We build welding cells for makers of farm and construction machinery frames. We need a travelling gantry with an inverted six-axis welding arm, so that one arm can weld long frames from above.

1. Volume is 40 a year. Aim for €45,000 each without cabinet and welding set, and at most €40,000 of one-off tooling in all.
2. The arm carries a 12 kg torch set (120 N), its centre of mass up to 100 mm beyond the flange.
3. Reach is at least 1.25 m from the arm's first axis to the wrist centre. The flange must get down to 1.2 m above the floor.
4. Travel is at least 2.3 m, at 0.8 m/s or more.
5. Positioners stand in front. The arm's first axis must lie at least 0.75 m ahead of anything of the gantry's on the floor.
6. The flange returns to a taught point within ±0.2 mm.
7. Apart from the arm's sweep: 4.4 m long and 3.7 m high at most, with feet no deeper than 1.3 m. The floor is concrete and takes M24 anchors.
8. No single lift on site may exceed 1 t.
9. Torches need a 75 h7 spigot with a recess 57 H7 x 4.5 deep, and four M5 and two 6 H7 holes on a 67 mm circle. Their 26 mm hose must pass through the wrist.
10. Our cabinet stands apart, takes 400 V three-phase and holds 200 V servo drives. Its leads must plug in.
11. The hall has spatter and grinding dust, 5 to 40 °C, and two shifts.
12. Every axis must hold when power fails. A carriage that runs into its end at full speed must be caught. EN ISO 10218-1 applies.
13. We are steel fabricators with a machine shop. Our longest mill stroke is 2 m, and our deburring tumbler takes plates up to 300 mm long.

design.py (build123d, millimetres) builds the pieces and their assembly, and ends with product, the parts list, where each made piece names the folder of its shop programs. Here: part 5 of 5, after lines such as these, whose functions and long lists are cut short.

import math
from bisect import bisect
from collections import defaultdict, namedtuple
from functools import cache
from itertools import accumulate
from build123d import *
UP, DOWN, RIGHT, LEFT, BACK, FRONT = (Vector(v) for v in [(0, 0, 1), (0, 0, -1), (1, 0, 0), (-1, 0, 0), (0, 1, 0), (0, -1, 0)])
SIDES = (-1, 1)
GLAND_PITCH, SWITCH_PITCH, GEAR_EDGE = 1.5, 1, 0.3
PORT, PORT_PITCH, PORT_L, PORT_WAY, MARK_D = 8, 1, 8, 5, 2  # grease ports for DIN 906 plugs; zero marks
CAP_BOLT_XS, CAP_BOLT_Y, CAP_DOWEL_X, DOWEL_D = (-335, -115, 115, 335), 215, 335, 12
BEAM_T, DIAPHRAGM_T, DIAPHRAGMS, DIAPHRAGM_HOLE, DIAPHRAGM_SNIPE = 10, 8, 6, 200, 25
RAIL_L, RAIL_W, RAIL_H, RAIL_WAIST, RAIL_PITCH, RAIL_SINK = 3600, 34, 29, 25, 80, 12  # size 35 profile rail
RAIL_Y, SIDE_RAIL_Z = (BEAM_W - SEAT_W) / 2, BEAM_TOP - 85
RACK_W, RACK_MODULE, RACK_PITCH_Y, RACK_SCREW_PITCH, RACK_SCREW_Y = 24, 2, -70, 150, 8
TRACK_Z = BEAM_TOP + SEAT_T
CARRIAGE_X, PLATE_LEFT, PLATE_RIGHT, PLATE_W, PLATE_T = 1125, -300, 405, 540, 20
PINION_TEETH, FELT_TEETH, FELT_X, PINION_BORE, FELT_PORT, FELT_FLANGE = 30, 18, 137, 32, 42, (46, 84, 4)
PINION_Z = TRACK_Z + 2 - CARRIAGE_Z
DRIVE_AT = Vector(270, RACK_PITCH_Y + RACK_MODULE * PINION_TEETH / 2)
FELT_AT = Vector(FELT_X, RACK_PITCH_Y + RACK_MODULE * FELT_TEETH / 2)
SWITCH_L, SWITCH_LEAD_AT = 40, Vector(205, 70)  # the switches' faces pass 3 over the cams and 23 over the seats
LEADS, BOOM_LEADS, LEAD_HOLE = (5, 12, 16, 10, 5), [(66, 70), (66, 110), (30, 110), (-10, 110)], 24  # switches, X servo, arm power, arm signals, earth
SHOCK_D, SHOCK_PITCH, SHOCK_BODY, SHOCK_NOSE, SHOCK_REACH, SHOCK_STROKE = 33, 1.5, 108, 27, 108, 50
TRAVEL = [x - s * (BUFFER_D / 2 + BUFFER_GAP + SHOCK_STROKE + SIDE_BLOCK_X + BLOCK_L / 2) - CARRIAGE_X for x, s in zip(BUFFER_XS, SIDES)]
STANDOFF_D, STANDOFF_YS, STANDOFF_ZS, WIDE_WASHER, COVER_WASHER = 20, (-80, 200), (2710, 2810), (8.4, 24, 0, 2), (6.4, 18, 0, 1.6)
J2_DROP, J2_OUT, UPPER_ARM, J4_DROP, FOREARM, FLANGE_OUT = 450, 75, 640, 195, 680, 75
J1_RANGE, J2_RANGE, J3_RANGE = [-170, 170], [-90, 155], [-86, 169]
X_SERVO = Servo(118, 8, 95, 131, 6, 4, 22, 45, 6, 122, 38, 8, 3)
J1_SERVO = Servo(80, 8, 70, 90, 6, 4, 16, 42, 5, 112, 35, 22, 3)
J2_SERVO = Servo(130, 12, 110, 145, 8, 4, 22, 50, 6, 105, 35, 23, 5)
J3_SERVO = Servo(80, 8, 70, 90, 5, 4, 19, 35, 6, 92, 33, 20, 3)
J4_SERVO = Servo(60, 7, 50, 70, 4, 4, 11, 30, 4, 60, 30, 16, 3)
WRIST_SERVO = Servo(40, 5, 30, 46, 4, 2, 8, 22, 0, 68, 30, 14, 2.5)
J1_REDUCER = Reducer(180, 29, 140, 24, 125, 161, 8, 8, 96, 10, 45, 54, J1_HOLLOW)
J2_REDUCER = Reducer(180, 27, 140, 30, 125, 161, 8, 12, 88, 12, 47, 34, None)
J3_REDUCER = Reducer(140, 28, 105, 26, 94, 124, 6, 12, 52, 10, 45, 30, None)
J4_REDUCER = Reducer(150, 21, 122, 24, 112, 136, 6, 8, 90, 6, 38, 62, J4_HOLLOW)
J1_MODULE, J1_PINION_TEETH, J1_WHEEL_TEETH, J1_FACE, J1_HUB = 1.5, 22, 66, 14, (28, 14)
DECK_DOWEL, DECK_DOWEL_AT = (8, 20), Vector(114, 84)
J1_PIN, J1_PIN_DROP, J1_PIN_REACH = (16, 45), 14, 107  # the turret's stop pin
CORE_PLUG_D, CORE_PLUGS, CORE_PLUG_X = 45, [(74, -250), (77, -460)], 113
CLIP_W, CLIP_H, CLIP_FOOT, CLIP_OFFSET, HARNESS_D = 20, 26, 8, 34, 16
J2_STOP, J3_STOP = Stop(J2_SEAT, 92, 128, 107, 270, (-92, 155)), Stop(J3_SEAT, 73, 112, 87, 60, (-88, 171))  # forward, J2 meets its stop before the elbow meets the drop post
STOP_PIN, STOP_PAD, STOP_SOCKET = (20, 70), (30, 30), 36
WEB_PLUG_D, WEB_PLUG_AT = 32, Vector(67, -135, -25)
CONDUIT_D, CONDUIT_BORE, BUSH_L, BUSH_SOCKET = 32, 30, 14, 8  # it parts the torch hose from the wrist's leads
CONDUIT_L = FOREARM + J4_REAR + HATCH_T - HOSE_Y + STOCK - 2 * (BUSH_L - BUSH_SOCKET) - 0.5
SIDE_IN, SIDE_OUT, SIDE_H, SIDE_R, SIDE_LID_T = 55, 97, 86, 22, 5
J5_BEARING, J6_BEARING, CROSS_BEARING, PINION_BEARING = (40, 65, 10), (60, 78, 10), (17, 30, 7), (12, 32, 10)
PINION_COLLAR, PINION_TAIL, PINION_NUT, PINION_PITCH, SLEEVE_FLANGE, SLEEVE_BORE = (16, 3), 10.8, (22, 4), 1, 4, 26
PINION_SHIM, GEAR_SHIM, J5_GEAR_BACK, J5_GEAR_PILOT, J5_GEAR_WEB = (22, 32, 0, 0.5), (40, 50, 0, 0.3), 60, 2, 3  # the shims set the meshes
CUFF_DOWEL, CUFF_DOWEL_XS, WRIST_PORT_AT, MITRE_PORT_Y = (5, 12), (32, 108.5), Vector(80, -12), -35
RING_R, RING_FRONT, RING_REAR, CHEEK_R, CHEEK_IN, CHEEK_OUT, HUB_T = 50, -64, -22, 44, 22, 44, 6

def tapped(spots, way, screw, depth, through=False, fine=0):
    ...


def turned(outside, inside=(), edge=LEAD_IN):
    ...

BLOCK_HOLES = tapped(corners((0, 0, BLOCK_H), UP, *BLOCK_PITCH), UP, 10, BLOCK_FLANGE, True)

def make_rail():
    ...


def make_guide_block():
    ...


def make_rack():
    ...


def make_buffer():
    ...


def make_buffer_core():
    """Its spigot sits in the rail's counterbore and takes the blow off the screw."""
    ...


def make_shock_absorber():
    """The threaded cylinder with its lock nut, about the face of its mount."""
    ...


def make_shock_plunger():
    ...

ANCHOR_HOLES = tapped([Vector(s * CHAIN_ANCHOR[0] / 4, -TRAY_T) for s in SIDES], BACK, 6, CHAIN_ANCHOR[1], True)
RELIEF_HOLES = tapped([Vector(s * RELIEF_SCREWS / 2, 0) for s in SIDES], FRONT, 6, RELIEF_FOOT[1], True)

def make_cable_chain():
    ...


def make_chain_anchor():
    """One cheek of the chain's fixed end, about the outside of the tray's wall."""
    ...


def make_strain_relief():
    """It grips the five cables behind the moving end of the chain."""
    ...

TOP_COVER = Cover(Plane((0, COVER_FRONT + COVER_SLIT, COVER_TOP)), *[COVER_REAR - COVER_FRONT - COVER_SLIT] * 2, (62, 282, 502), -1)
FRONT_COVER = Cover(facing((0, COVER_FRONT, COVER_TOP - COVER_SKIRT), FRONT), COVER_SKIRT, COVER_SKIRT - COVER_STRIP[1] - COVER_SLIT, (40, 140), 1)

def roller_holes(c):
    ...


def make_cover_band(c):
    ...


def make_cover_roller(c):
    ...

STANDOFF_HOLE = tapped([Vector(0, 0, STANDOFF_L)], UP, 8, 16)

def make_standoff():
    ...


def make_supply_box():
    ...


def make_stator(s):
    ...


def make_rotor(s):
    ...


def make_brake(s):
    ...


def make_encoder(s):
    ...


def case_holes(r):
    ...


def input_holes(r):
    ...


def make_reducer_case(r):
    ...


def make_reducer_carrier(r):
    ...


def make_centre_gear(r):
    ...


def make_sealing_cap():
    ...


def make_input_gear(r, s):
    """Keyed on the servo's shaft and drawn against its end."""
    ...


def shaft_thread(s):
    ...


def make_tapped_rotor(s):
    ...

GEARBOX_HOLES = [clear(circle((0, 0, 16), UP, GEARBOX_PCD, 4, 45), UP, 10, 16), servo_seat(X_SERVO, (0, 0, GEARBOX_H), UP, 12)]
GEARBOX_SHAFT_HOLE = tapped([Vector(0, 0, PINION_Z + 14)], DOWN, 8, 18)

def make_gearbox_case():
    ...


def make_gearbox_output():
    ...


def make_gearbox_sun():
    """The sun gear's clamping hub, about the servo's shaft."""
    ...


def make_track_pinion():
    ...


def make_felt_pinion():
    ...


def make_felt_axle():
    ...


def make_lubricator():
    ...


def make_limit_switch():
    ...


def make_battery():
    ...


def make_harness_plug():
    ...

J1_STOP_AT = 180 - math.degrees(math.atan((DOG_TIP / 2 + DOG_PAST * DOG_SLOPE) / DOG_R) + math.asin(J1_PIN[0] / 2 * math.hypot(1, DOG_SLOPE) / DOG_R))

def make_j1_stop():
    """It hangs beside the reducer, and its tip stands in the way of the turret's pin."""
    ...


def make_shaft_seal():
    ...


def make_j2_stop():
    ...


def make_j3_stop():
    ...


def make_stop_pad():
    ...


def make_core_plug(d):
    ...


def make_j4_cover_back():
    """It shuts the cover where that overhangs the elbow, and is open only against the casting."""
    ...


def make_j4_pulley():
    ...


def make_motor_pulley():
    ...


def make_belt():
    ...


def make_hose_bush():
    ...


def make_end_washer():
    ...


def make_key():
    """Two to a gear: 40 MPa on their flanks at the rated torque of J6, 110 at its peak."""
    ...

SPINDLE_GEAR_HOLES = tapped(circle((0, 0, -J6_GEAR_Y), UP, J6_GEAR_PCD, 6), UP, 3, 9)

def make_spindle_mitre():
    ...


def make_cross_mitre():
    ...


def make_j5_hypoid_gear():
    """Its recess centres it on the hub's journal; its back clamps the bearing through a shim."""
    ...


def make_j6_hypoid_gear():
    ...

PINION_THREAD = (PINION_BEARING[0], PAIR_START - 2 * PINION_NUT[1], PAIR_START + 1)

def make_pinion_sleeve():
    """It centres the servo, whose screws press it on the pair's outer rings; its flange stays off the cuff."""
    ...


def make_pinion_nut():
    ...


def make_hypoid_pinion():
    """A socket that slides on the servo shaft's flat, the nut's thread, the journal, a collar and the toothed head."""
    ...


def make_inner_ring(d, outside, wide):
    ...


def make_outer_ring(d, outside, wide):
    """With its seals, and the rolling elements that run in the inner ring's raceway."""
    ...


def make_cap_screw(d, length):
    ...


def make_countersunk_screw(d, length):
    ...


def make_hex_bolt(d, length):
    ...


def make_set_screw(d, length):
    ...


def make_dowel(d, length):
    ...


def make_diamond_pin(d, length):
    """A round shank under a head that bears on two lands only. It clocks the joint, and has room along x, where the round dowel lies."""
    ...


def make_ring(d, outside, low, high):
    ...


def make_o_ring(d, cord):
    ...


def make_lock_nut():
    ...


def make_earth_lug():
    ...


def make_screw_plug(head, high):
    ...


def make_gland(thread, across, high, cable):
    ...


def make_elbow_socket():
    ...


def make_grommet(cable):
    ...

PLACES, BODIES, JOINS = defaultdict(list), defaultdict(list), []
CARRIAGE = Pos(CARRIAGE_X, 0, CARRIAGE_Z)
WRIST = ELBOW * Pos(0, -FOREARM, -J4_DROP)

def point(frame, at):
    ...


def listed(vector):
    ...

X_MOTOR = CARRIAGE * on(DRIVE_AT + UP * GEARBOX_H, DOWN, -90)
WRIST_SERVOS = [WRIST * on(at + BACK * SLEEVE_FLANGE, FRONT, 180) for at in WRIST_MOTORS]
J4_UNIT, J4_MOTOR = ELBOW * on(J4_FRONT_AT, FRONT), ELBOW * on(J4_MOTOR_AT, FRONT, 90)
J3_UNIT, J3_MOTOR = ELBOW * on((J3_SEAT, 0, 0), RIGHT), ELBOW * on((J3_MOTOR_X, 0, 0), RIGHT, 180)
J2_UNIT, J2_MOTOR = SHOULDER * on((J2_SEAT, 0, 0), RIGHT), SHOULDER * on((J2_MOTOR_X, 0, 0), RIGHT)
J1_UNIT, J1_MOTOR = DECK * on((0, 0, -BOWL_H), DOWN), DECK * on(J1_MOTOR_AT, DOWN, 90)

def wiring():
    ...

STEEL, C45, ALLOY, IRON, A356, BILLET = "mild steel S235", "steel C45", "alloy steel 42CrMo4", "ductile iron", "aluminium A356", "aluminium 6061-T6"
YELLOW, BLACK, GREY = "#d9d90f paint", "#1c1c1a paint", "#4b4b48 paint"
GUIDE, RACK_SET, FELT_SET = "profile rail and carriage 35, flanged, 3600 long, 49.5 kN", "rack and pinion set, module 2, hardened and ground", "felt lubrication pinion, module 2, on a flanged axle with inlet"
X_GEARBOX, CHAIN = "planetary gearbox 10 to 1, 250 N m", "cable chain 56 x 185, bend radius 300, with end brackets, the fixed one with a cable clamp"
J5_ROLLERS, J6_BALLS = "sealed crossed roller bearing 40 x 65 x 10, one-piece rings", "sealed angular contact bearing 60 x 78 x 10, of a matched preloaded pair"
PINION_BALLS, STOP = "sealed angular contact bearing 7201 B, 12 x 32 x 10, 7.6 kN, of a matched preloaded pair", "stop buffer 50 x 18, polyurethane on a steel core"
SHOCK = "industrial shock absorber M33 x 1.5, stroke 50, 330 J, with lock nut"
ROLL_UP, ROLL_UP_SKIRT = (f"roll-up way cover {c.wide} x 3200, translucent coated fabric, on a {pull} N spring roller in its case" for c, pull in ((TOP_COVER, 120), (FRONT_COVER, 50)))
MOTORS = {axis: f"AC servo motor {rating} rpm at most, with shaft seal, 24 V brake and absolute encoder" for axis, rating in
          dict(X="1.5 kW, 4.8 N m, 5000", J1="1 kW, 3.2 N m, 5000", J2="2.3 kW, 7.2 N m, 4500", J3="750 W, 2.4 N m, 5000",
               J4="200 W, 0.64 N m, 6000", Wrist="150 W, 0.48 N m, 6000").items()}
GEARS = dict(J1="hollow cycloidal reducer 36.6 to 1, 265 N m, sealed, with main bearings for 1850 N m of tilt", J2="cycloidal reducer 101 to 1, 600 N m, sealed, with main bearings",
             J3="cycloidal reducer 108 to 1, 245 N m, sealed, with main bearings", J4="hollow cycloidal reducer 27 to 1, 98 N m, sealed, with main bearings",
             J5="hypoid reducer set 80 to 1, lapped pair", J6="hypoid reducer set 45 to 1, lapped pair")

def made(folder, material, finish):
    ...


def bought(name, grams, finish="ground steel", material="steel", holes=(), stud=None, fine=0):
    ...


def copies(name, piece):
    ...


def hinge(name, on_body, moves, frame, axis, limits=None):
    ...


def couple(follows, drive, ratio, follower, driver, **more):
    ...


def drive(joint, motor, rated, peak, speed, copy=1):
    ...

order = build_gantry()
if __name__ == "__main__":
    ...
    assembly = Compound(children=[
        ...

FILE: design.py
        *copies("J1 stop", make_j1_stop()),  # J1 stop
        *copies("J2 stop", make_j2_stop()),  # J2 stop
        *copies("J3 stop", make_j3_stop()),  # J3 stop
        *copies("J4 cover back", make_j4_cover_back()),  # J4 cover back
        *copies("Pinion sleeve", make_pinion_sleeve()),  # Pinion sleeve
        *copies("Rail", make_rail()),  # Rail
        *copies("Guide block", make_guide_block()),  # Guide block
        *copies("Rack", make_rack()),  # Rack
        *copies("Track pinion", make_track_pinion()),  # Track pinion
        *copies("Felt pinion", make_felt_pinion()),  # Felt pinion
        *copies("Felt pinion axle", make_felt_axle()),  # Felt pinion axle
        *copies("Buffer", make_buffer()),  # Buffer
        *copies("Buffer core", make_buffer_core()),  # Buffer core
        *copies("Lubricator", make_lubricator()),  # Lubricator
        *copies("Limit switch", make_limit_switch()),  # Limit switch
        *copies("Cable chain", make_cable_chain()),  # Cable chain
        *copies("Chain anchor", make_chain_anchor()),  # Chain anchor
        *copies("Strain relief", make_strain_relief()),  # Strain relief
        *copies("Track cover", make_cover_band(TOP_COVER)),  # Track cover
        *copies("Cover roller", make_cover_roller(TOP_COVER)),  # Cover roller
        *copies("Track skirt", make_cover_band(FRONT_COVER)),  # Track skirt
        *copies("Skirt roller", make_cover_roller(FRONT_COVER)),  # Skirt roller
        *copies("Shock absorber", make_shock_absorber()),  # Shock absorber
        *copies("Shock plunger", make_shock_plunger()),  # Shock plunger
        *copies("Standoff", make_standoff()),  # Standoff
        *copies("Supply box", make_supply_box()),  # Supply box
        *copies("Grommet", make_grommet(HARNESS_D)),  # Grommet
        *copies("Lead grommet", make_grommet(7)),  # Lead grommet
        *copies("X gearbox case", make_gearbox_case()),  # X gearbox case
        *copies("X gearbox output", make_gearbox_output()),  # X gearbox output
        *copies("X gearbox sun", make_gearbox_sun()),  # X gearbox sun
        *copies("X stator", make_stator(X_SERVO)),  # X stator
        *copies("X rotor", make_rotor(X_SERVO)),  # X rotor
        *copies("X brake", make_brake(X_SERVO)),  # X brake
        *copies("X encoder", make_encoder(X_SERVO)),  # X encoder
        *copies("J1 stator", make_stator(J1_SERVO)),  # J1 stator
        *copies("J1 rotor", make_rotor(J1_SERVO)),  # J1 rotor
        *copies("J1 brake", make_brake(J1_SERVO)),  # J1 brake
        *copies("J1 encoder", make_encoder(J1_SERVO)),  # J1 encoder
        *copies("J2 stator", make_stator(J2_SERVO)),  # J2 stator
        *copies("J2 rotor", make_tapped_rotor(J2_SERVO)),  # J2 rotor
        *copies("J2 brake", make_brake(J2_SERVO)),  # J2 brake
        *copies("J2 encoder", make_encoder(J2_SERVO)),  # J2 encoder
        *copies("J3 stator", make_stator(J3_SERVO)),  # J3 stator
        *copies("J3 rotor", make_tapped_rotor(J3_SERVO)),  # J3 rotor
        *copies("J3 brake", make_brake(J3_SERVO)),  # J3 brake
        *copies("J3 encoder", make_encoder(J3_SERVO)),  # J3 encoder
        *copies("J4 stator", make_stator(J4_SERVO)),  # J4 stator
        *copies("J4 rotor", make_rotor(J4_SERVO)),  # J4 rotor
        *copies("J4 brake", make_brake(J4_SERVO)),  # J4 brake
        *copies("J4 encoder", make_encoder(J4_SERVO)),  # J4 encoder
        *copies("Wrist stator", make_stator(WRIST_SERVO)),  # Wrist stator
        *copies("Wrist rotor", make_rotor(WRIST_SERVO)),  # Wrist rotor
        *copies("Wrist brake", make_brake(WRIST_SERVO)),  # Wrist brake
        *copies("Wrist encoder", make_encoder(WRIST_SERVO)),  # Wrist encoder
        *copies("J1 reducer case", make_reducer_case(J1_REDUCER)),  # J1 reducer case
        *copies("J1 reducer carrier", make_reducer_carrier(J1_REDUCER)),  # J1 reducer carrier
        *copies("J1 centre gear", make_centre_gear(J1_REDUCER)),  # J1 centre gear
        *copies("J2 reducer case", make_reducer_case(J2_REDUCER)),  # J2 reducer case
        *copies("J2 reducer carrier", make_reducer_carrier(J2_REDUCER)),  # J2 reducer carrier
        *copies("J2 input gear", make_input_gear(J2_REDUCER, J2_SERVO)),  # J2 input gear
        *copies("J3 reducer case", make_reducer_case(J3_REDUCER)),  # J3 reducer case
        *copies("J3 reducer carrier", make_reducer_carrier(J3_REDUCER)),  # J3 reducer carrier
        *copies("J3 input gear", make_input_gear(J3_REDUCER, J3_SERVO)),  # J3 input gear
        *copies("J4 reducer case", make_reducer_case(J4_REDUCER)),  # J4 reducer case
        *copies("J4 reducer carrier", make_reducer_carrier(J4_REDUCER)),  # J4 reducer carrier
        *copies("J4 centre gear", make_centre_gear(J4_REDUCER)),  # J4 centre gear
        *copies("J5 hypoid gear", make_j5_hypoid_gear()),  # J5 hypoid gear
        *copies("J5 hypoid pinion", make_hypoid_pinion()),  # J5 hypoid pinion
        *copies("J6 hypoid gear", make_j6_hypoid_gear()),  # J6 hypoid gear
        *copies("J6 hypoid pinion", make_hypoid_pinion()),  # J6 hypoid pinion
        *copies("Spindle mitre gear", make_spindle_mitre()),  # Spindle mitre gear
        *copies("Cross mitre gear", make_cross_mitre()),  # Cross mitre gear
        *copies("J4 pulley", make_j4_pulley()),  # J4 pulley
        *copies("J4 motor pulley", make_motor_pulley()),  # J4 motor pulley
        *copies("J4 belt", make_belt()),  # J4 belt
        *copies("J5 bearing inner ring", make_inner_ring(*J5_BEARING)),  # J5 bearing inner ring
        *copies("J5 bearing outer ring", make_outer_ring(*J5_BEARING)),  # J5 bearing outer ring
        *copies("J6 bearing inner ring", make_inner_ring(*J6_BEARING)),  # J6 bearing inner ring
        *copies("J6 bearing outer ring", make_outer_ring(*J6_BEARING)),  # J6 bearing outer ring
        *copies("Bearing 6903 inner ring", make_inner_ring(*CROSS_BEARING)),  # Bearing 6903 inner ring
        *copies("Bearing 6903 outer ring", make_outer_ring(*CROSS_BEARING)),  # Bearing 6903 outer ring
        *copies("Pinion bearing inner ring", make_inner_ring(*PINION_BEARING)),  # Pinion bearing inner ring
        *copies("Pinion bearing outer ring", make_outer_ring(*PINION_BEARING)),  # Pinion bearing outer ring
        *copies("Shim ring", make_ring(*PINION_SHIM)),  # Shim ring
        *copies("Gear shim", make_ring(*GEAR_SHIM)),  # Gear shim
        *copies("Pinion nut", make_pinion_nut()),  # Pinion nut
        *copies("O-ring 41x1", make_o_ring(41, 1)),  # O-ring 41x1
        *copies("O-ring 43x2", make_o_ring(43, 2)),  # O-ring 43x2
        *copies("O-ring 70x1.5", make_o_ring(70, 1.5)),  # O-ring 70x1.5
        *copies("O-ring 102x2", make_o_ring(102, 2)),  # O-ring 102x2
        *copies("O-ring 85x2", make_o_ring(85, 2)),  # O-ring 85x2
        *copies("O-ring 116x2", make_o_ring(116, 2)),  # O-ring 116x2
        *copies("O-ring 119x2", make_o_ring(119, 2)),  # O-ring 119x2
        *copies("O-ring 110x1.5", make_o_ring(110, 1.5)),  # O-ring 110x1.5
        *copies("O-ring 137x2", make_o_ring(137, 2)),  # O-ring 137x2
        *copies("Earth lug", make_earth_lug()),  # Earth lug
        *copies("Lock nut M6", make_lock_nut()),  # Lock nut M6
        *copies("Wide washer M6", make_ring(*COVER_WASHER)),  # Wide washer M6
        *copies("Key", make_key()),  # Key
        *copies("End washer", make_end_washer()),  # End washer
        *copies("Shaft seal", make_shaft_seal()),  # Shaft seal
        *copies("Harness plug", make_harness_plug()),  # Harness plug
        *copies("Battery", make_battery()),  # Battery
        *copies("Core plug", make_core_plug(CORE_PLUG_D)),  # Core plug
        *copies("Web plug", make_core_plug(WEB_PLUG_D)),  # Web plug
        *copies("Sealing cap", make_sealing_cap()),  # Sealing cap
        *copies("Grease plug", make_set_screw(PORT, PORT_L)),  # Grease plug
        *copies("Hose conduit", make_ring(CONDUIT_BORE, CONDUIT_D, 0, CONDUIT_L)),  # Hose conduit
        *copies("Hose bush", make_hose_bush()),  # Hose bush
        *copies("Screw plug", make_screw_plug(30, 5)),  # Screw plug
        *copies("Hub plug", make_screw_plug(44, 6)),  # Hub plug
        *copies("Gland M25", make_gland(25, 28, 18, HARNESS_D)),  # Gland M25
        *copies("Gland M12", make_gland(12, 18, 20, 7)),  # Gland M12
        *copies("Gland M20", make_gland(20, 24, 24, LEADS[1])),  # Gland M20
        *copies("Elbow socket", make_elbow_socket()),  # Elbow socket
        *copies("Insert M5", make_ring(5, 6, -8, 0)),  # Insert M5
        *copies("Dowel", turned([(DOWEL_D, 0, 2 * DOWEL_D)])),  # Dowel
        *copies("Deck dowel", make_dowel(*DECK_DOWEL)),  # Deck dowel
        *copies("Deck diamond pin", make_diamond_pin(*DECK_DOWEL)),  # Deck diamond pin
        *copies("Cuff dowel", make_dowel(*CUFF_DOWEL)),  # Cuff dowel
        *copies("Cuff diamond pin", make_diamond_pin(*CUFF_DOWEL)),  # Cuff diamond pin
        *copies("J1 stop pin", make_dowel(*J1_PIN)),  # J1 stop pin
        *copies("Stop pin", make_dowel(*STOP_PIN)),  # Stop pin
        *copies("Stop pad", make_stop_pad()),  # Stop pad
        *copies("Wide washer M8", make_ring(*WIDE_WASHER)),  # Wide washer M8
        *copies("Washer M20", make_ring(21, 37, 0, 3)),  # Washer M20
        *copies("Bolt M20x45", make_hex_bolt(20, 45)),  # Bolt M20x45
        *copies("Set screw M5x6", make_set_screw(5, 6)),  # Set screw M5x6
        *copies("Tapping screw 2.9x9.5", turned([(2.9, -9.5, 0), (5.6, 0, 2.2)])),  # Tapping screw 2.9x9.5
        *copies("Screw M3x10", make_cap_screw(3, 10)),  # Screw M3x10
        *copies("Screw M3x30", make_cap_screw(3, 30)),  # Screw M3x30
        *copies("Screw M4x12", make_cap_screw(4, 12)),  # Screw M4x12
        *copies("Screw M4x16", make_cap_screw(4, 16)),  # Screw M4x16
        *copies("Screw M4x20", make_cap_screw(4, 20)),  # Screw M4x20
        *copies("Screw M5x12", make_cap_screw(5, 12)),  # Screw M5x12
        *copies("Screw M5x16", make_cap_screw(5, 16)),  # Screw M5x16
        *copies("Screw M5x20", make_cap_screw(5, 20)),  # Screw M5x20
        *copies("Screw M6x10", make_cap_screw(6, 10)),  # Screw M6x10
        *copies("Screw M6x12", make_cap_screw(6, 12)),  # Screw M6x12
        *copies("Screw M6x16", make_cap_screw(6, 16)),  # Screw M6x16
        *copies("Screw M6x20", make_cap_screw(6, 20)),  # Screw M6x20
        *copies("Screw M6x25", make_cap_screw(6, 25)),  # Screw M6x25
        *copies("Screw M6x30", make_cap_screw(6, 30)),  # Screw M6x30
        *copies("Screw M6x50", make_cap_screw(6, 50)),  # Screw M6x50
        *copies("Screw M8x20", make_cap_screw(8, 20)),  # Screw M8x20
        *copies("Screw M8x25", make_cap_screw(8, 25)),  # Screw M8x25
        *copies("Screw M8x30", make_cap_screw(8, 30)),  # Screw M8x30
        *copies("Screw M8x45", make_cap_screw(8, 45)),  # Screw M8x45
        *copies("Screw M8x70", make_cap_screw(8, 70)),  # Screw M8x70
        *copies("Screw M10x25", make_cap_screw(10, 25)),  # Screw M10x25
        *copies("Screw M10x30", make_cap_screw(10, 30)),  # Screw M10x30
        *copies("Screw M10x35", make_cap_screw(10, 35)),  # Screw M10x35
        *copies("Screw M10x60", make_cap_screw(10, 60)),  # Screw M10x60
        *copies("Screw M12x30", make_cap_screw(12, 30)),  # Screw M12x30
        *copies("Screw M12x70", make_cap_screw(12, 70)),  # Screw M12x70
        *copies("Screw M16x45", make_cap_screw(16, 45)),  # Screw M16x45
        *copies("Countersunk M3x10", make_countersunk_screw(3, 10)),  # Countersunk M3x10
        *copies("Countersunk M3x12", make_countersunk_screw(3, 12)),  # Countersunk M3x12
        *copies("Countersunk M4x12", make_countersunk_screw(4, 12)),  # Countersunk M4x12
        *copies("Countersunk M5x16", make_countersunk_screw(5, 16)),  # Countersunk M5x16
        *copies("Countersunk M6x20", make_countersunk_screw(6, 20)),  # Countersunk M6x20
    ])

    product = {
        "name": "Travelling gantry with an inverted six-axis arm",
        "yearly": 40,
        "pieces": {
            "Base plate": made("base_plate", STEEL, "#463f2e paint"),
            "Column": made("column", STEEL, YELLOW),
            "Brace": made("brace", STEEL, YELLOW),
            "Foot gusset": made("foot_gusset", STEEL, YELLOW),
            "Toe gusset": made("toe_gusset", STEEL, YELLOW),
            "Head gusset": made("head_gusset", STEEL, YELLOW),
            "Outer gusset": made("outer_gusset", STEEL, YELLOW),
            "Inner gusset": made("inner_gusset", STEEL, YELLOW),
            "Cap plate": made("cap_plate", STEEL, YELLOW),
            "Beam pad": made("beam_pad", STEEL, YELLOW),
            "Beam floor": made("beam_floor", STEEL, YELLOW),
            "Beam deck": made("beam_deck", STEEL, YELLOW),
            "Front web": made("front_web", STEEL, YELLOW),
            "Rear web": made("rear_web", STEEL, YELLOW),
            "Diaphragm": made("diaphragm", STEEL, YELLOW),
            "End plate": made("end_plate", STEEL, YELLOW),
            "Tail plate": made("tail_plate", STEEL, YELLOW),
            "Switch cam": made("switch_cam", STEEL, YELLOW),
            "Carriage plate": made("carriage_plate", STEEL, YELLOW),
            "Boom": made("boom", STEEL, YELLOW),
            "Boom cap": made("boom_cap", STEEL, YELLOW),
            "Drop post": made("drop_post", STEEL, YELLOW),
            "Post cap": made("post_cap", STEEL, YELLOW),
            "Arm plate": made("arm_plate", STEEL, YELLOW),
            "Front gusset": made("front_gusset", STEEL, YELLOW),
            "Rear gusset": made("rear_gusset", STEEL, YELLOW),
            "Rib": made("rib", STEEL, YELLOW),
            "Boom pad": made("boom_pad", STEEL, YELLOW),
            "Shelf": made("shelf", STEEL, YELLOW),
            "Apron": made("apron", STEEL, YELLOW),
            "Apron rib": made("apron_rib", STEEL, YELLOW),
            "Cover bar": made("cover_bar", STEEL, YELLOW),
            "Rail seat": made("rail_seat", STEEL, "bright steel"),
            "Rack seat": made("rack_seat", STEEL, "bright steel"),
            "Chain tray": made("chain_tray", STEEL, BLACK),
            "Tray arm": made("tray_arm", STEEL, BLACK),
            "Chain post": made("chain_post", STEEL, GREY),
            "Post stay": made("post_stay", STEEL, GREY),
            "Cover end": made("cover_end", "acrylic", "clear"),
            "Pinion guard": made("pinion_guard", "PA12", "black plastic"),
            "Arm base": made("arm_base", IRON, BLACK),
            "Service panel": made("service_panel", BILLET, GREY),
            "Battery pod": made("battery_pod", "PA12", GREY),
            "Pod lid": made("pod_lid", BILLET, "anodised aluminium"),
            "Battery board": made("battery_board", "FR4", "green"),
            "Gear case": made("gear_case", IRON, BLACK),
            "J1 wheel": made("j1_wheel", ALLOY, "oiled steel"),
            "J1 pinion": made("j1_pinion", ALLOY, "oiled steel"),
            "J1 cable tube": made("j1_tube", C45, "blackened steel"),
            "J4 cable tube": made("j4_tube", C45, "blackened steel"),
            "Turret": made("turret", IRON, YELLOW),
            "J2 cover": made("j2_cover", "PA12", YELLOW),
            "Upper arm": made("upper_arm", A356, YELLOW),
            "Cable clip": made("cable_clip", "PA12", "black plastic"),
            "Elbow": made("elbow", A356, YELLOW),
            "J3 cover": made("j3_cover", "PA12", YELLOW),
            "J4 cover": made("j4_cover", "PA12", YELLOW),
            "J4 motor plate": made("j4_motor_plate", BILLET, "aluminium"),
            "Elbow hatch": made("elbow_hatch", BILLET, YELLOW),
            "Forearm": made("forearm", A356, YELLOW),
            "Wrist arm": made("wrist_arm", BILLET, BLACK),
            "Wrist lid": made("wrist_lid", BILLET, BLACK),
            "Wrist body": made("wrist_body", BILLET, BLACK),
            "J5 hub": made("j5_hub", C45, "zinc steel"),
            "J5 ring": made("j5_ring", BILLET, BLACK),
            "J6 ring": made("j6_ring", BILLET, GREY),
            "Tool flange": made("tool_flange", C45, "zinc steel"),
            "Cross shaft": made("cross_shaft", C45, "oiled steel"),
            "Cross spacer": made("cross_spacer", C45, "oiled steel"),
            "Track stop": made("track_stop", STEEL, YELLOW),
            "Shock mount": made("shock_mount", STEEL, YELLOW),
            "J1 stop": made("j1_stop", STEEL, BLACK),
            "J2 stop": made("j2_stop", STEEL, BLACK),
            "J3 stop": made("j3_stop", STEEL, BLACK),
            "J4 cover back": made("j4_cover_back", "PA12", YELLOW),
            "Pinion sleeve": made("pinion_sleeve", BILLET, "aluminium"),
            "Rail": bought(GUIDE, 22700),
            "Guide block": bought(GUIDE, 1560, "grey steel", holes=[BLOCK_HOLES]),
            "Rack": bought(RACK_SET, 14500, "grey steel"),
            "Track pinion": bought(RACK_SET, 620),
            "Felt pinion": bought(FELT_SET, 8, "grey felt", "felt"),
            "Felt pinion axle": bought(FELT_SET, 260, YELLOW),
            "Buffer": bought(STOP, 32, "white plastic", "TPU"),
            "Buffer core": bought(STOP, 58, "zinc steel"),
            "Lubricator": bought("single-point lubricator, 30 cm3, M10", 140, "#7d766c plastic", "PA6", stud=(10, 0, -PLATE_T)),
            "Limit switch": bought("inductive limit switch M18 x 1, 24 V, flush, senses at 5 mm", 90, "grey steel", stud=(18, 0, -SWITCH_L), fine=SWITCH_PITCH),
            "Cable chain": bought(CHAIN, 7200, "#57534c plastic", "PA6"),
            "Chain anchor": bought(CHAIN, 280, "zinc steel", holes=[ANCHOR_HOLES]),
            "Strain relief": bought("strain relief clamp for a cable chain, five ways", 110, "#57534c plastic", "aluminium", holes=[RELIEF_HOLES]),
            "Track cover": bought(ROLL_UP, 1100, "clear", "fabric"),
            "Cover roller": bought(ROLL_UP, 2350, "anodised aluminium", "aluminium", holes=[roller_holes(TOP_COVER)]),
            "Track skirt": bought(ROLL_UP_SKIRT, 440, "clear", "fabric"),
            "Skirt roller": bought(ROLL_UP_SKIRT, 1060, "anodised aluminium", "aluminium", holes=[roller_holes(FRONT_COVER)]),
            "Shock absorber": bought(SHOCK, 520, "blackened steel", stud=(SHOCK_D, 0, SHOCK_NOSE - SHOCK_BODY), fine=SHOCK_PITCH),
            "Shock plunger": bought(SHOCK, 105),
            "Standoff": bought("hexagon standoff M8 x 115, male and female", 230, "zinc steel", holes=[STANDOFF_HOLE], stud=(8, 0, -BEAM_T)),
            "Supply box": bought("terminal box 150 x 200 x 70, IP65, two modular 500 V sockets with 40 A motor contacts", 1900, GREY, "aluminium"),
            "Grommet": bought("rubber grommet 17 x 24 for 8 plate", 4, "black rubber", "rubber"),
            "Lead grommet": bought("slit rubber grommet 8 x 24 for 8 plate", 6, "black rubber", "rubber"),
            "X gearbox case": bought(X_GEARBOX, 9500, "#8b8478 paint", holes=GEARBOX_HOLES[1:]),
            "X gearbox output": bought(X_GEARBOX, 3300, holes=[GEARBOX_SHAFT_HOLE]),
            "X gearbox sun": bought(X_GEARBOX, 470),
            "X stator": bought(MOTORS["X"], 3850, "#2c5a7c paint"),
            "X rotor": bought(MOTORS["X"], 1750),
            "X brake": bought(MOTORS["X"], 1190, "#2c5a7c paint"),
            "X encoder": bought(MOTORS["X"], 60, "aluminium"),
            "J1 stator": bought(MOTORS["J1"], 2100, BLACK),
            "J1 rotor": bought(MOTORS["J1"], 930),
            "J1 brake": bought(MOTORS["J1"], 560, BLACK),
            "J1 encoder": bought(MOTORS["J1"], 90, "red plastic"),
            "J2 stator": bought(MOTORS["J2"], 4510, BLACK),
            "J2 rotor": bought(MOTORS["J2"], 2050, holes=[shaft_thread(J2_SERVO)]),
            "J2 brake": bought(MOTORS["J2"], 1390, BLACK),
            "J2 encoder": bought(MOTORS["J2"], 250, "red plastic"),
            "J3 stator": bought(MOTORS["J3"], 1710, BLACK),
            "J3 rotor": bought(MOTORS["J3"], 780, holes=[shaft_thread(J3_SERVO)]),
            "J3 brake": bought(MOTORS["J3"], 530, BLACK),
            "J3 encoder": bought(MOTORS["J3"], 90, "red plastic"),
            "J4 stator": bought(MOTORS["J4"], 740, BLACK),
            "J4 rotor": bought(MOTORS["J4"], 340),
            "J4 brake": bought(MOTORS["J4"], 230, BLACK),
            "J4 encoder": bought(MOTORS["J4"], 40, "red plastic"),
            "Wrist stator": bought(MOTORS["Wrist"], 410, BLACK),
            "Wrist rotor": bought(MOTORS["Wrist"], 190),
            "Wrist brake": bought(MOTORS["Wrist"], 130, BLACK),
            "Wrist encoder": bought(MOTORS["Wrist"], 20, "red plastic"),
            "J1 reducer case": bought(GEARS["J1"], 3900, "blackened steel", holes=[case_holes(J1_REDUCER)]),
            "J1 reducer carrier": bought(GEARS["J1"], 3300),
            "J1 centre gear": bought(GEARS["J1"], 500, holes=[input_holes(J1_REDUCER)]),
            "J2 reducer case": bought(GEARS["J2"], 3900, "blackened steel"),
            "J2 reducer carrier": bought(GEARS["J2"], 4400),
            "J2 input gear": bought(GEARS["J2"], 230),
            "J3 reducer case": bought(GEARS["J3"], 2000, "blackened steel"),
            "J3 reducer carrier": bought(GEARS["J3"], 1900),
            "J3 input gear": bought(GEARS["J3"], 120),
            "J4 reducer case": bought(GEARS["J4"], 2000, "blackened steel"),
            "J4 reducer carrier": bought(GEARS["J4"], 1700),
            "J4 centre gear": bought(GEARS["J4"], 420, holes=[input_holes(J4_REDUCER)]),
            "J5 hypoid gear": bought(GEARS["J5"], 105),
            "J5 hypoid pinion": bought(GEARS["J5"], 90, stud=PINION_THREAD, fine=PINION_PITCH),
            "J6 hypoid gear": bought(GEARS["J6"], 165),
            "J6 hypoid pinion": bought(GEARS["J6"], 90, stud=PINION_THREAD, fine=PINION_PITCH),
            "Spindle mitre gear": bought("mitre gear, module 1.5, 42 teeth, hardened, bore 42", 180, holes=[SPINDLE_GEAR_HOLES]),
            "Cross mitre gear": bought("mitre gear, module 1.5, 42 teeth, hardened, bore 17 with two 5 mm keyways", 170),
            "J4 pulley": bought("timing pulley HTD 5M, 54 teeth, 15 mm belt, bore 56", 135, "aluminium", "aluminium"),
            "J4 motor pulley": bought("timing pulley HTD 5M, 18 teeth, 15 mm belt, bore 11, keyway", 25, "aluminium", "aluminium"),
            "J4 belt": bought("timing belt HTD 5M, 15 wide, endless, 500 long, 100 teeth", 30, "black rubber", "rubber"),
            "J5 bearing inner ring": bought(J5_ROLLERS, 50),
            "J5 bearing outer ring": bought(J5_ROLLERS, 100),
            "J6 bearing inner ring": bought(J6_BALLS, 40),
            "J6 bearing outer ring": bought(J6_BALLS, 65),
            "Bearing 6903 inner ring": {"bought": "BEARING 6903"},
            "Bearing 6903 outer ring": {"bought": "BEARING 6903"},
            "Pinion bearing inner ring": bought(PINION_BALLS, 12),
            "Pinion bearing outer ring": bought(PINION_BALLS, 25),
            "Shim ring": bought("shim ring 22 x 32 x 0.5, steel, DIN 988", 2),
            "Gear shim": bought("shim ring 40 x 50 x 0.3, steel, DIN 988", 2),
            "Pinion nut": bought("slotted lock nut KM1, M12 x 1", 7, holes=[tapped([Vector()], UP, PINION_BEARING[0], PINION_NUT[1], True, PINION_PITCH)]),
            "O-ring 41x1": {"bought": "ORING 41x1"},
            "O-ring 43x2": {"bought": "ORING 43x2"},
            "O-ring 70x1.5": {"bought": "ORING 70x1.5"},
            "O-ring 102x2": {"bought": "ORING 102x2"},
            "O-ring 85x2": {"bought": "ORING 85x2"},
            "O-ring 116x2": {"bought": "ORING 116x2"},
            "O-ring 119x2": {"bought": "ORING 119x2"},
            "O-ring 110x1.5": {"bought": "ORING 110x1.5"},
            "O-ring 137x2": {"bought": "ORING 137x2"},
            "Earth lug": bought("earth ring terminal M6, 6 mm2, crimped", 2, "tin", "copper, tinned"),
            "Lock nut M6": {"bought": "ISO7040 M6"},
            "Wide washer M6": bought("wide washer ISO 7093, 6.4 x 18 x 1.6", 3, "zinc steel"),
            "Key": bought("parallel key DIN 6885 B 5 x 5 x 12", 2),
            "End washer": bought("countersunk shaft end washer 4.5 x 21 x 3", 7),
            "Shaft seal": bought("shaft seal 40 x 52 x 7, NBR", 11, "black rubber", "rubber NBR"),
            "Harness plug": bought("modular multi-pole connector, keyed, 40 A 500 V motor contacts and signals", 380, "grey paint", "aluminium"),
            "Battery": bought("encoder battery 3.6 V, 2.1 Ah, size 2/3 A, primary cell with fuse and plug", 14, "blue plastic", "PVC"),
            "Core plug": bought("press-in hole plug 45", 4, "#d9d90f plastic", "LDPE"),
            "Web plug": bought("press-in hole plug 32", 2, "black plastic", "LDPE"),
            "Sealing cap": bought("sealing cap for an 11 hole, NBR", 1, "black rubber", "rubber NBR"),
            "Grease plug": bought("taper screw plug DIN906 M8x1, steel, hexagon socket 4", 2, "blackened steel", stud=(PORT, 0, -PORT_L), fine=PORT_PITCH),
            "Hose conduit": bought("polyamide tube 32 x 1, cut to length", 30, "black plastic", "PA6"),
            "Hose bush": bought("rubber conduit bush 30 x 38, collar 54", 25, "black rubber", "rubber"),
            "Screw plug": bought("screw plug M12, collar 30, with seal", 30, "blackened steel", stud=(12, 0, -8)),
            "Hub plug": bought("grease plug M12, collar 44, with seal", 70, "blackened steel", stud=(12, 0, -8)),
            "Gland M25": bought("cable gland M25 x 1.5 for 16 cable", 20, "black plastic", "PA6", stud=(25, 0, -7), fine=GLAND_PITCH),
            "Gland M12": bought("cable gland M12 x 1.5 for 3 to 7 cable", 6, "black plastic", "PA6", stud=(12, 0, -7), fine=GLAND_PITCH),

            "Gland M20": bought("cable gland M20 x 1.5 for 12 cable", 13, "black plastic", "PA6", stud=(20, 0, -7), fine=GLAND_PITCH),
            "Elbow socket": bought("keyed bulkhead connector M25, hybrid, with angled plug", 70, BLACK, "zinc", stud=(25, 0, -7), fine=GLAND_PITCH),
            "Insert M5": {"bought": "INSERT M5x8"},
            "Dowel": {"bought": "ISO2338 12x24"},
            "Deck dowel": {"bought": "ISO2338 8x20"},
            "Deck diamond pin": bought("diamond locating pin 8 x 20, hardened, shank p6, head f7", 6.5),
            "Cuff dowel": {"bought": "ISO2338 5x12"},
            "Cuff diamond pin": bought("diamond locating pin 5 x 12, hardened, shank p6, head f7", 1.5),
            "J1 stop pin": bought("hardened dowel pin ISO 8734, 16 x 45", 70, "blackened steel"),
            "Stop pin": bought("hardened dowel pin ISO 8734, 20 x 70", 170),
            "Stop pad": bought("rubber buffer sleeve 20 x 30 x 30, NBR, 90 Shore A", 15, "black rubber", "rubber NBR"),
            "Wide washer M8": bought("wide washer ISO 7093, 8.4 x 24 x 2", 6, "zinc steel"),
            "Washer M20": {"bought": "ISO7089 M20"},
            "Bolt M20x45": {"bought": "ISO4017 M20x45"},
            "Set screw M5x6": {"bought": "ISO4026 M5x6"},
            "Tapping screw 2.9x9.5": {"bought": "TAPPING 2.9x9.5"},
            **{name: {"bought": "ISO4762 " + name.split()[1], "finish": "blackened steel"} for name in PLACES if name.startswith("Screw M")},
            **{name: {"bought": "ISO10642 " + name.split()[1], "finish": "blackened steel"} for name in PLACES if name.startswith("Countersunk")}},
        "bodies": BODIES,
        "joins": JOINS,
        "joints": [
            {"name": "X", "type": "slide", "on": "frame", "moves": "carriage", "at": [CARRIAGE_X, -RAIL_Y, TRACK_Z + RAIL_H], "axis": [1, 0, 0], "range": TRAVEL},
            hinge("J1", "carriage", "turret", J1_UNIT, DOWN, J1_RANGE),
            hinge("J2", "turret", "upper arm", J2_UNIT, LEFT, J2_RANGE),
            hinge("J3", "upper arm", "elbow", J3_UNIT, RIGHT, J3_RANGE),
            hinge("J4", "elbow", "forearm", J4_UNIT, FRONT, [-190, 190]),
            hinge("J5", "forearm", "wrist", WRIST * Pos(SIDE_IN, 0, 0), RIGHT, [-140, 140]),
            hinge("J6", "wrist", "flange", WRIST * Pos(0, RING_FRONT, 0), FRONT, [-270, 270]),
            hinge("pinion", "carriage", "pinion", CARRIAGE * Pos(DRIVE_AT), UP),
            hinge("felt pinion", "carriage", "felt pinion", CARRIAGE * Pos(FELT_AT + UP * PINION_Z), UP),
            hinge("X rotor", "carriage", "X rotor", X_MOTOR, UP),
            hinge("J1 input", "carriage", "J1 input", J1_UNIT, DOWN),
            hinge("J1 rotor", "carriage", "J1 rotor", J1_MOTOR, DOWN),
            hinge("J2 rotor", "turret", "J2 rotor", J2_MOTOR, LEFT),
            hinge("J3 rotor", "elbow", "J3 rotor", J3_MOTOR, LEFT),
            hinge("J4 input", "elbow", "J4 input", J4_UNIT, FRONT),
            hinge("J4 rotor", "elbow", "J4 rotor", J4_MOTOR, FRONT),
            hinge("J5 rotor", "forearm", "J5 rotor", WRIST_SERVOS[0], FRONT),
            hinge("cross shaft", "wrist", "cross shaft", WRIST * Pos(SIDE_IN, 0, 0), RIGHT),
            hinge("J6 rotor", "forearm", "J6 rotor", WRIST_SERVOS[1], FRONT)],
        "stops": [*[{"joint": "X", "at": end, "between": [f"Shock plunger-{k}", f"Track stop-{k}"]} for k, end in enumerate(TRAVEL, 1)],
                  *[{"joint": "J1", "at": s * J1_STOP_AT, "between": ["J1 stop pin-1", "J1 stop-1"]} for s in SIDES],
                  *[{"joint": "J2", "at": end, "between": ["Stop pad-1", "J2 stop-1"]} for end in J2_STOP.limits],
                  *[{"joint": "J3", "at": end, "between": ["Stop pad-2", "J3 stop-1"]} for end in J3_STOP.limits]],
        "couples": [
            couple("pinion", "X", -360 / (math.pi * RACK_MODULE * PINION_TEETH), "Track pinion-1", "Rack-1"),
            couple("felt pinion", "X", -360 / (math.pi * RACK_MODULE * FELT_TEETH), "Felt pinion-1", "Rack-1"),
            couple("X rotor", "pinion", 10, "X gearbox sun-1", "X gearbox output-1", unit=True),
            couple("J1 input", "J1", -36.6, "J1 centre gear-1", "J1 reducer carrier-1", unit=True),
            couple("J1 rotor", "J1 input", -J1_WHEEL_TEETH / J1_PINION_TEETH, "J1 pinion-1", "J1 wheel-1"),
            couple("J2 rotor", "J2", 101, "J2 input gear-1", "J2 reducer carrier-1", unit=True),
            couple("J3 rotor", "J3", 108, "J3 input gear-1", "J3 reducer carrier-1", unit=True),
            couple("J4 input", "J4", -27, "J4 centre gear-1", "J4 reducer carrier-1", unit=True),
            {"follows": "J4 rotor", "drive": "J4 input", "between": ["J4 motor pulley-1", "J4 pulley-1"], "belt": "J4 belt-1"},
            couple("J5 rotor", "J5", 80, "J5 hypoid pinion-1", "J5 hypoid gear-1", unit=True),
            couple("cross shaft", "J6", -1, "Cross mitre gear-1", "Spindle mitre gear-1"),
            couple("J6 rotor", "cross shaft", 45, "J6 hypoid pinion-1", "J6 hypoid gear-1", unit=True)],  # it also turns 45 times with J5
        "drives": [drive("X", "X", 1400, 1400, 940), drive("J1", "J1", 265, 660, 240), drive("J2", "J2", 580, 1500, 240), drive("J3", "J3", 205, 610, 260),
                   drive("J4", "J4", 38, 110, 400), drive("J5", "Wrist", 26.5, 55, 400), {**drive("J6", "Wrist", 14, 40, 700, 2), "with": "J5"}],
        "tools": [{"on": "Tool flange-1", "at": listed(point(WRIST, FRONT * FLANGE_OUT)), "payload_kg": 12}],
        "slings": [["Track cover-1", "frame", "carriage"], ["Track skirt-1", "frame", "carriage"]],
        # The cabinet (400 V three-phase, 5 kVA, with isolator, 16 A fuses, transformer and an overcurrent trip in each drive) stands apart; its leads plug into the supply box. From there:
        #   motor rail, seven 200 V drives, through 40 A contacts: X 9 A (its drive is limited to that) by the orange 12 mm hybrid lead, 1.5 mm2; J1 6.5 (20) on 1 mm2, J2 13 (39) on 2.5 mm2,
        #     J3 4.4 (13) on 0.75 mm2, J4, J5 and J6 1.6 (5) on 0.5 mm2, by the 16 mm power cable to the harness plug, then by a 10 mm lead to J1, a 13 mm lead to J2,
        #     and by the harness and the elbow socket to J3 to J6
        #   brake rail, 24 V 4 A, one relay output to each brake, in the same cables
        #   encoder rail, 5 V 1.4 A with serial data, from each drive by the 10 mm signal cable; 3.6 V backup from the battery board to the harness plug,
        #     and for X on through a pair of the signal cable to the supply box and the hybrid lead
        #   sensor rail, 24 V 0.1 A: each limit switch has its own core of the 5 mm cable and its own input on the safety controller; over a cam it allows 0.1 m/s
        #   earth, 6 mm2: to a stud on the beam and on to each column, and through the chain to the carriage; a core in each motor lead earths the arm's links
        #   the stop buttons on cabinet and pendant remove torque from all drives on two channels and drop the brake rail
        "cables": wiring(),
        "order": order,
        "show": [{"move": {"X": -200, "J1": 35, "J2": 25, "J3": 30, "J5": 50}, "seconds": 1},
                 {"move": {"X": -1600}, "seconds": 2, "steady": True},
                 {"move": {"J1": -30, "J4": 40, "J6": 140}, "seconds": 1},
                 {"move": {"J1": -75, "J2": 55, "J3": 70, "J4": -50, "J5": 75, "J6": -140}, "seconds": 1},
                 {"move": {"X": 0, "J1": 0, "J2": 0, "J3": 0, "J4": 0, "J5": 0, "J6": 0}, "seconds": 2}],
        "spec": {"grams": 2300000,
                 "loads": [{"on": "Tool flange-1", "newtons": 120, "way": [0, 0, -1], "at": listed(point(WRIST, FRONT * FLANGE_OUT))}]},
        "stands": False,
        "mounted": ["Base plate-1", "Base plate-2"]}  # ten M24 floor anchors each
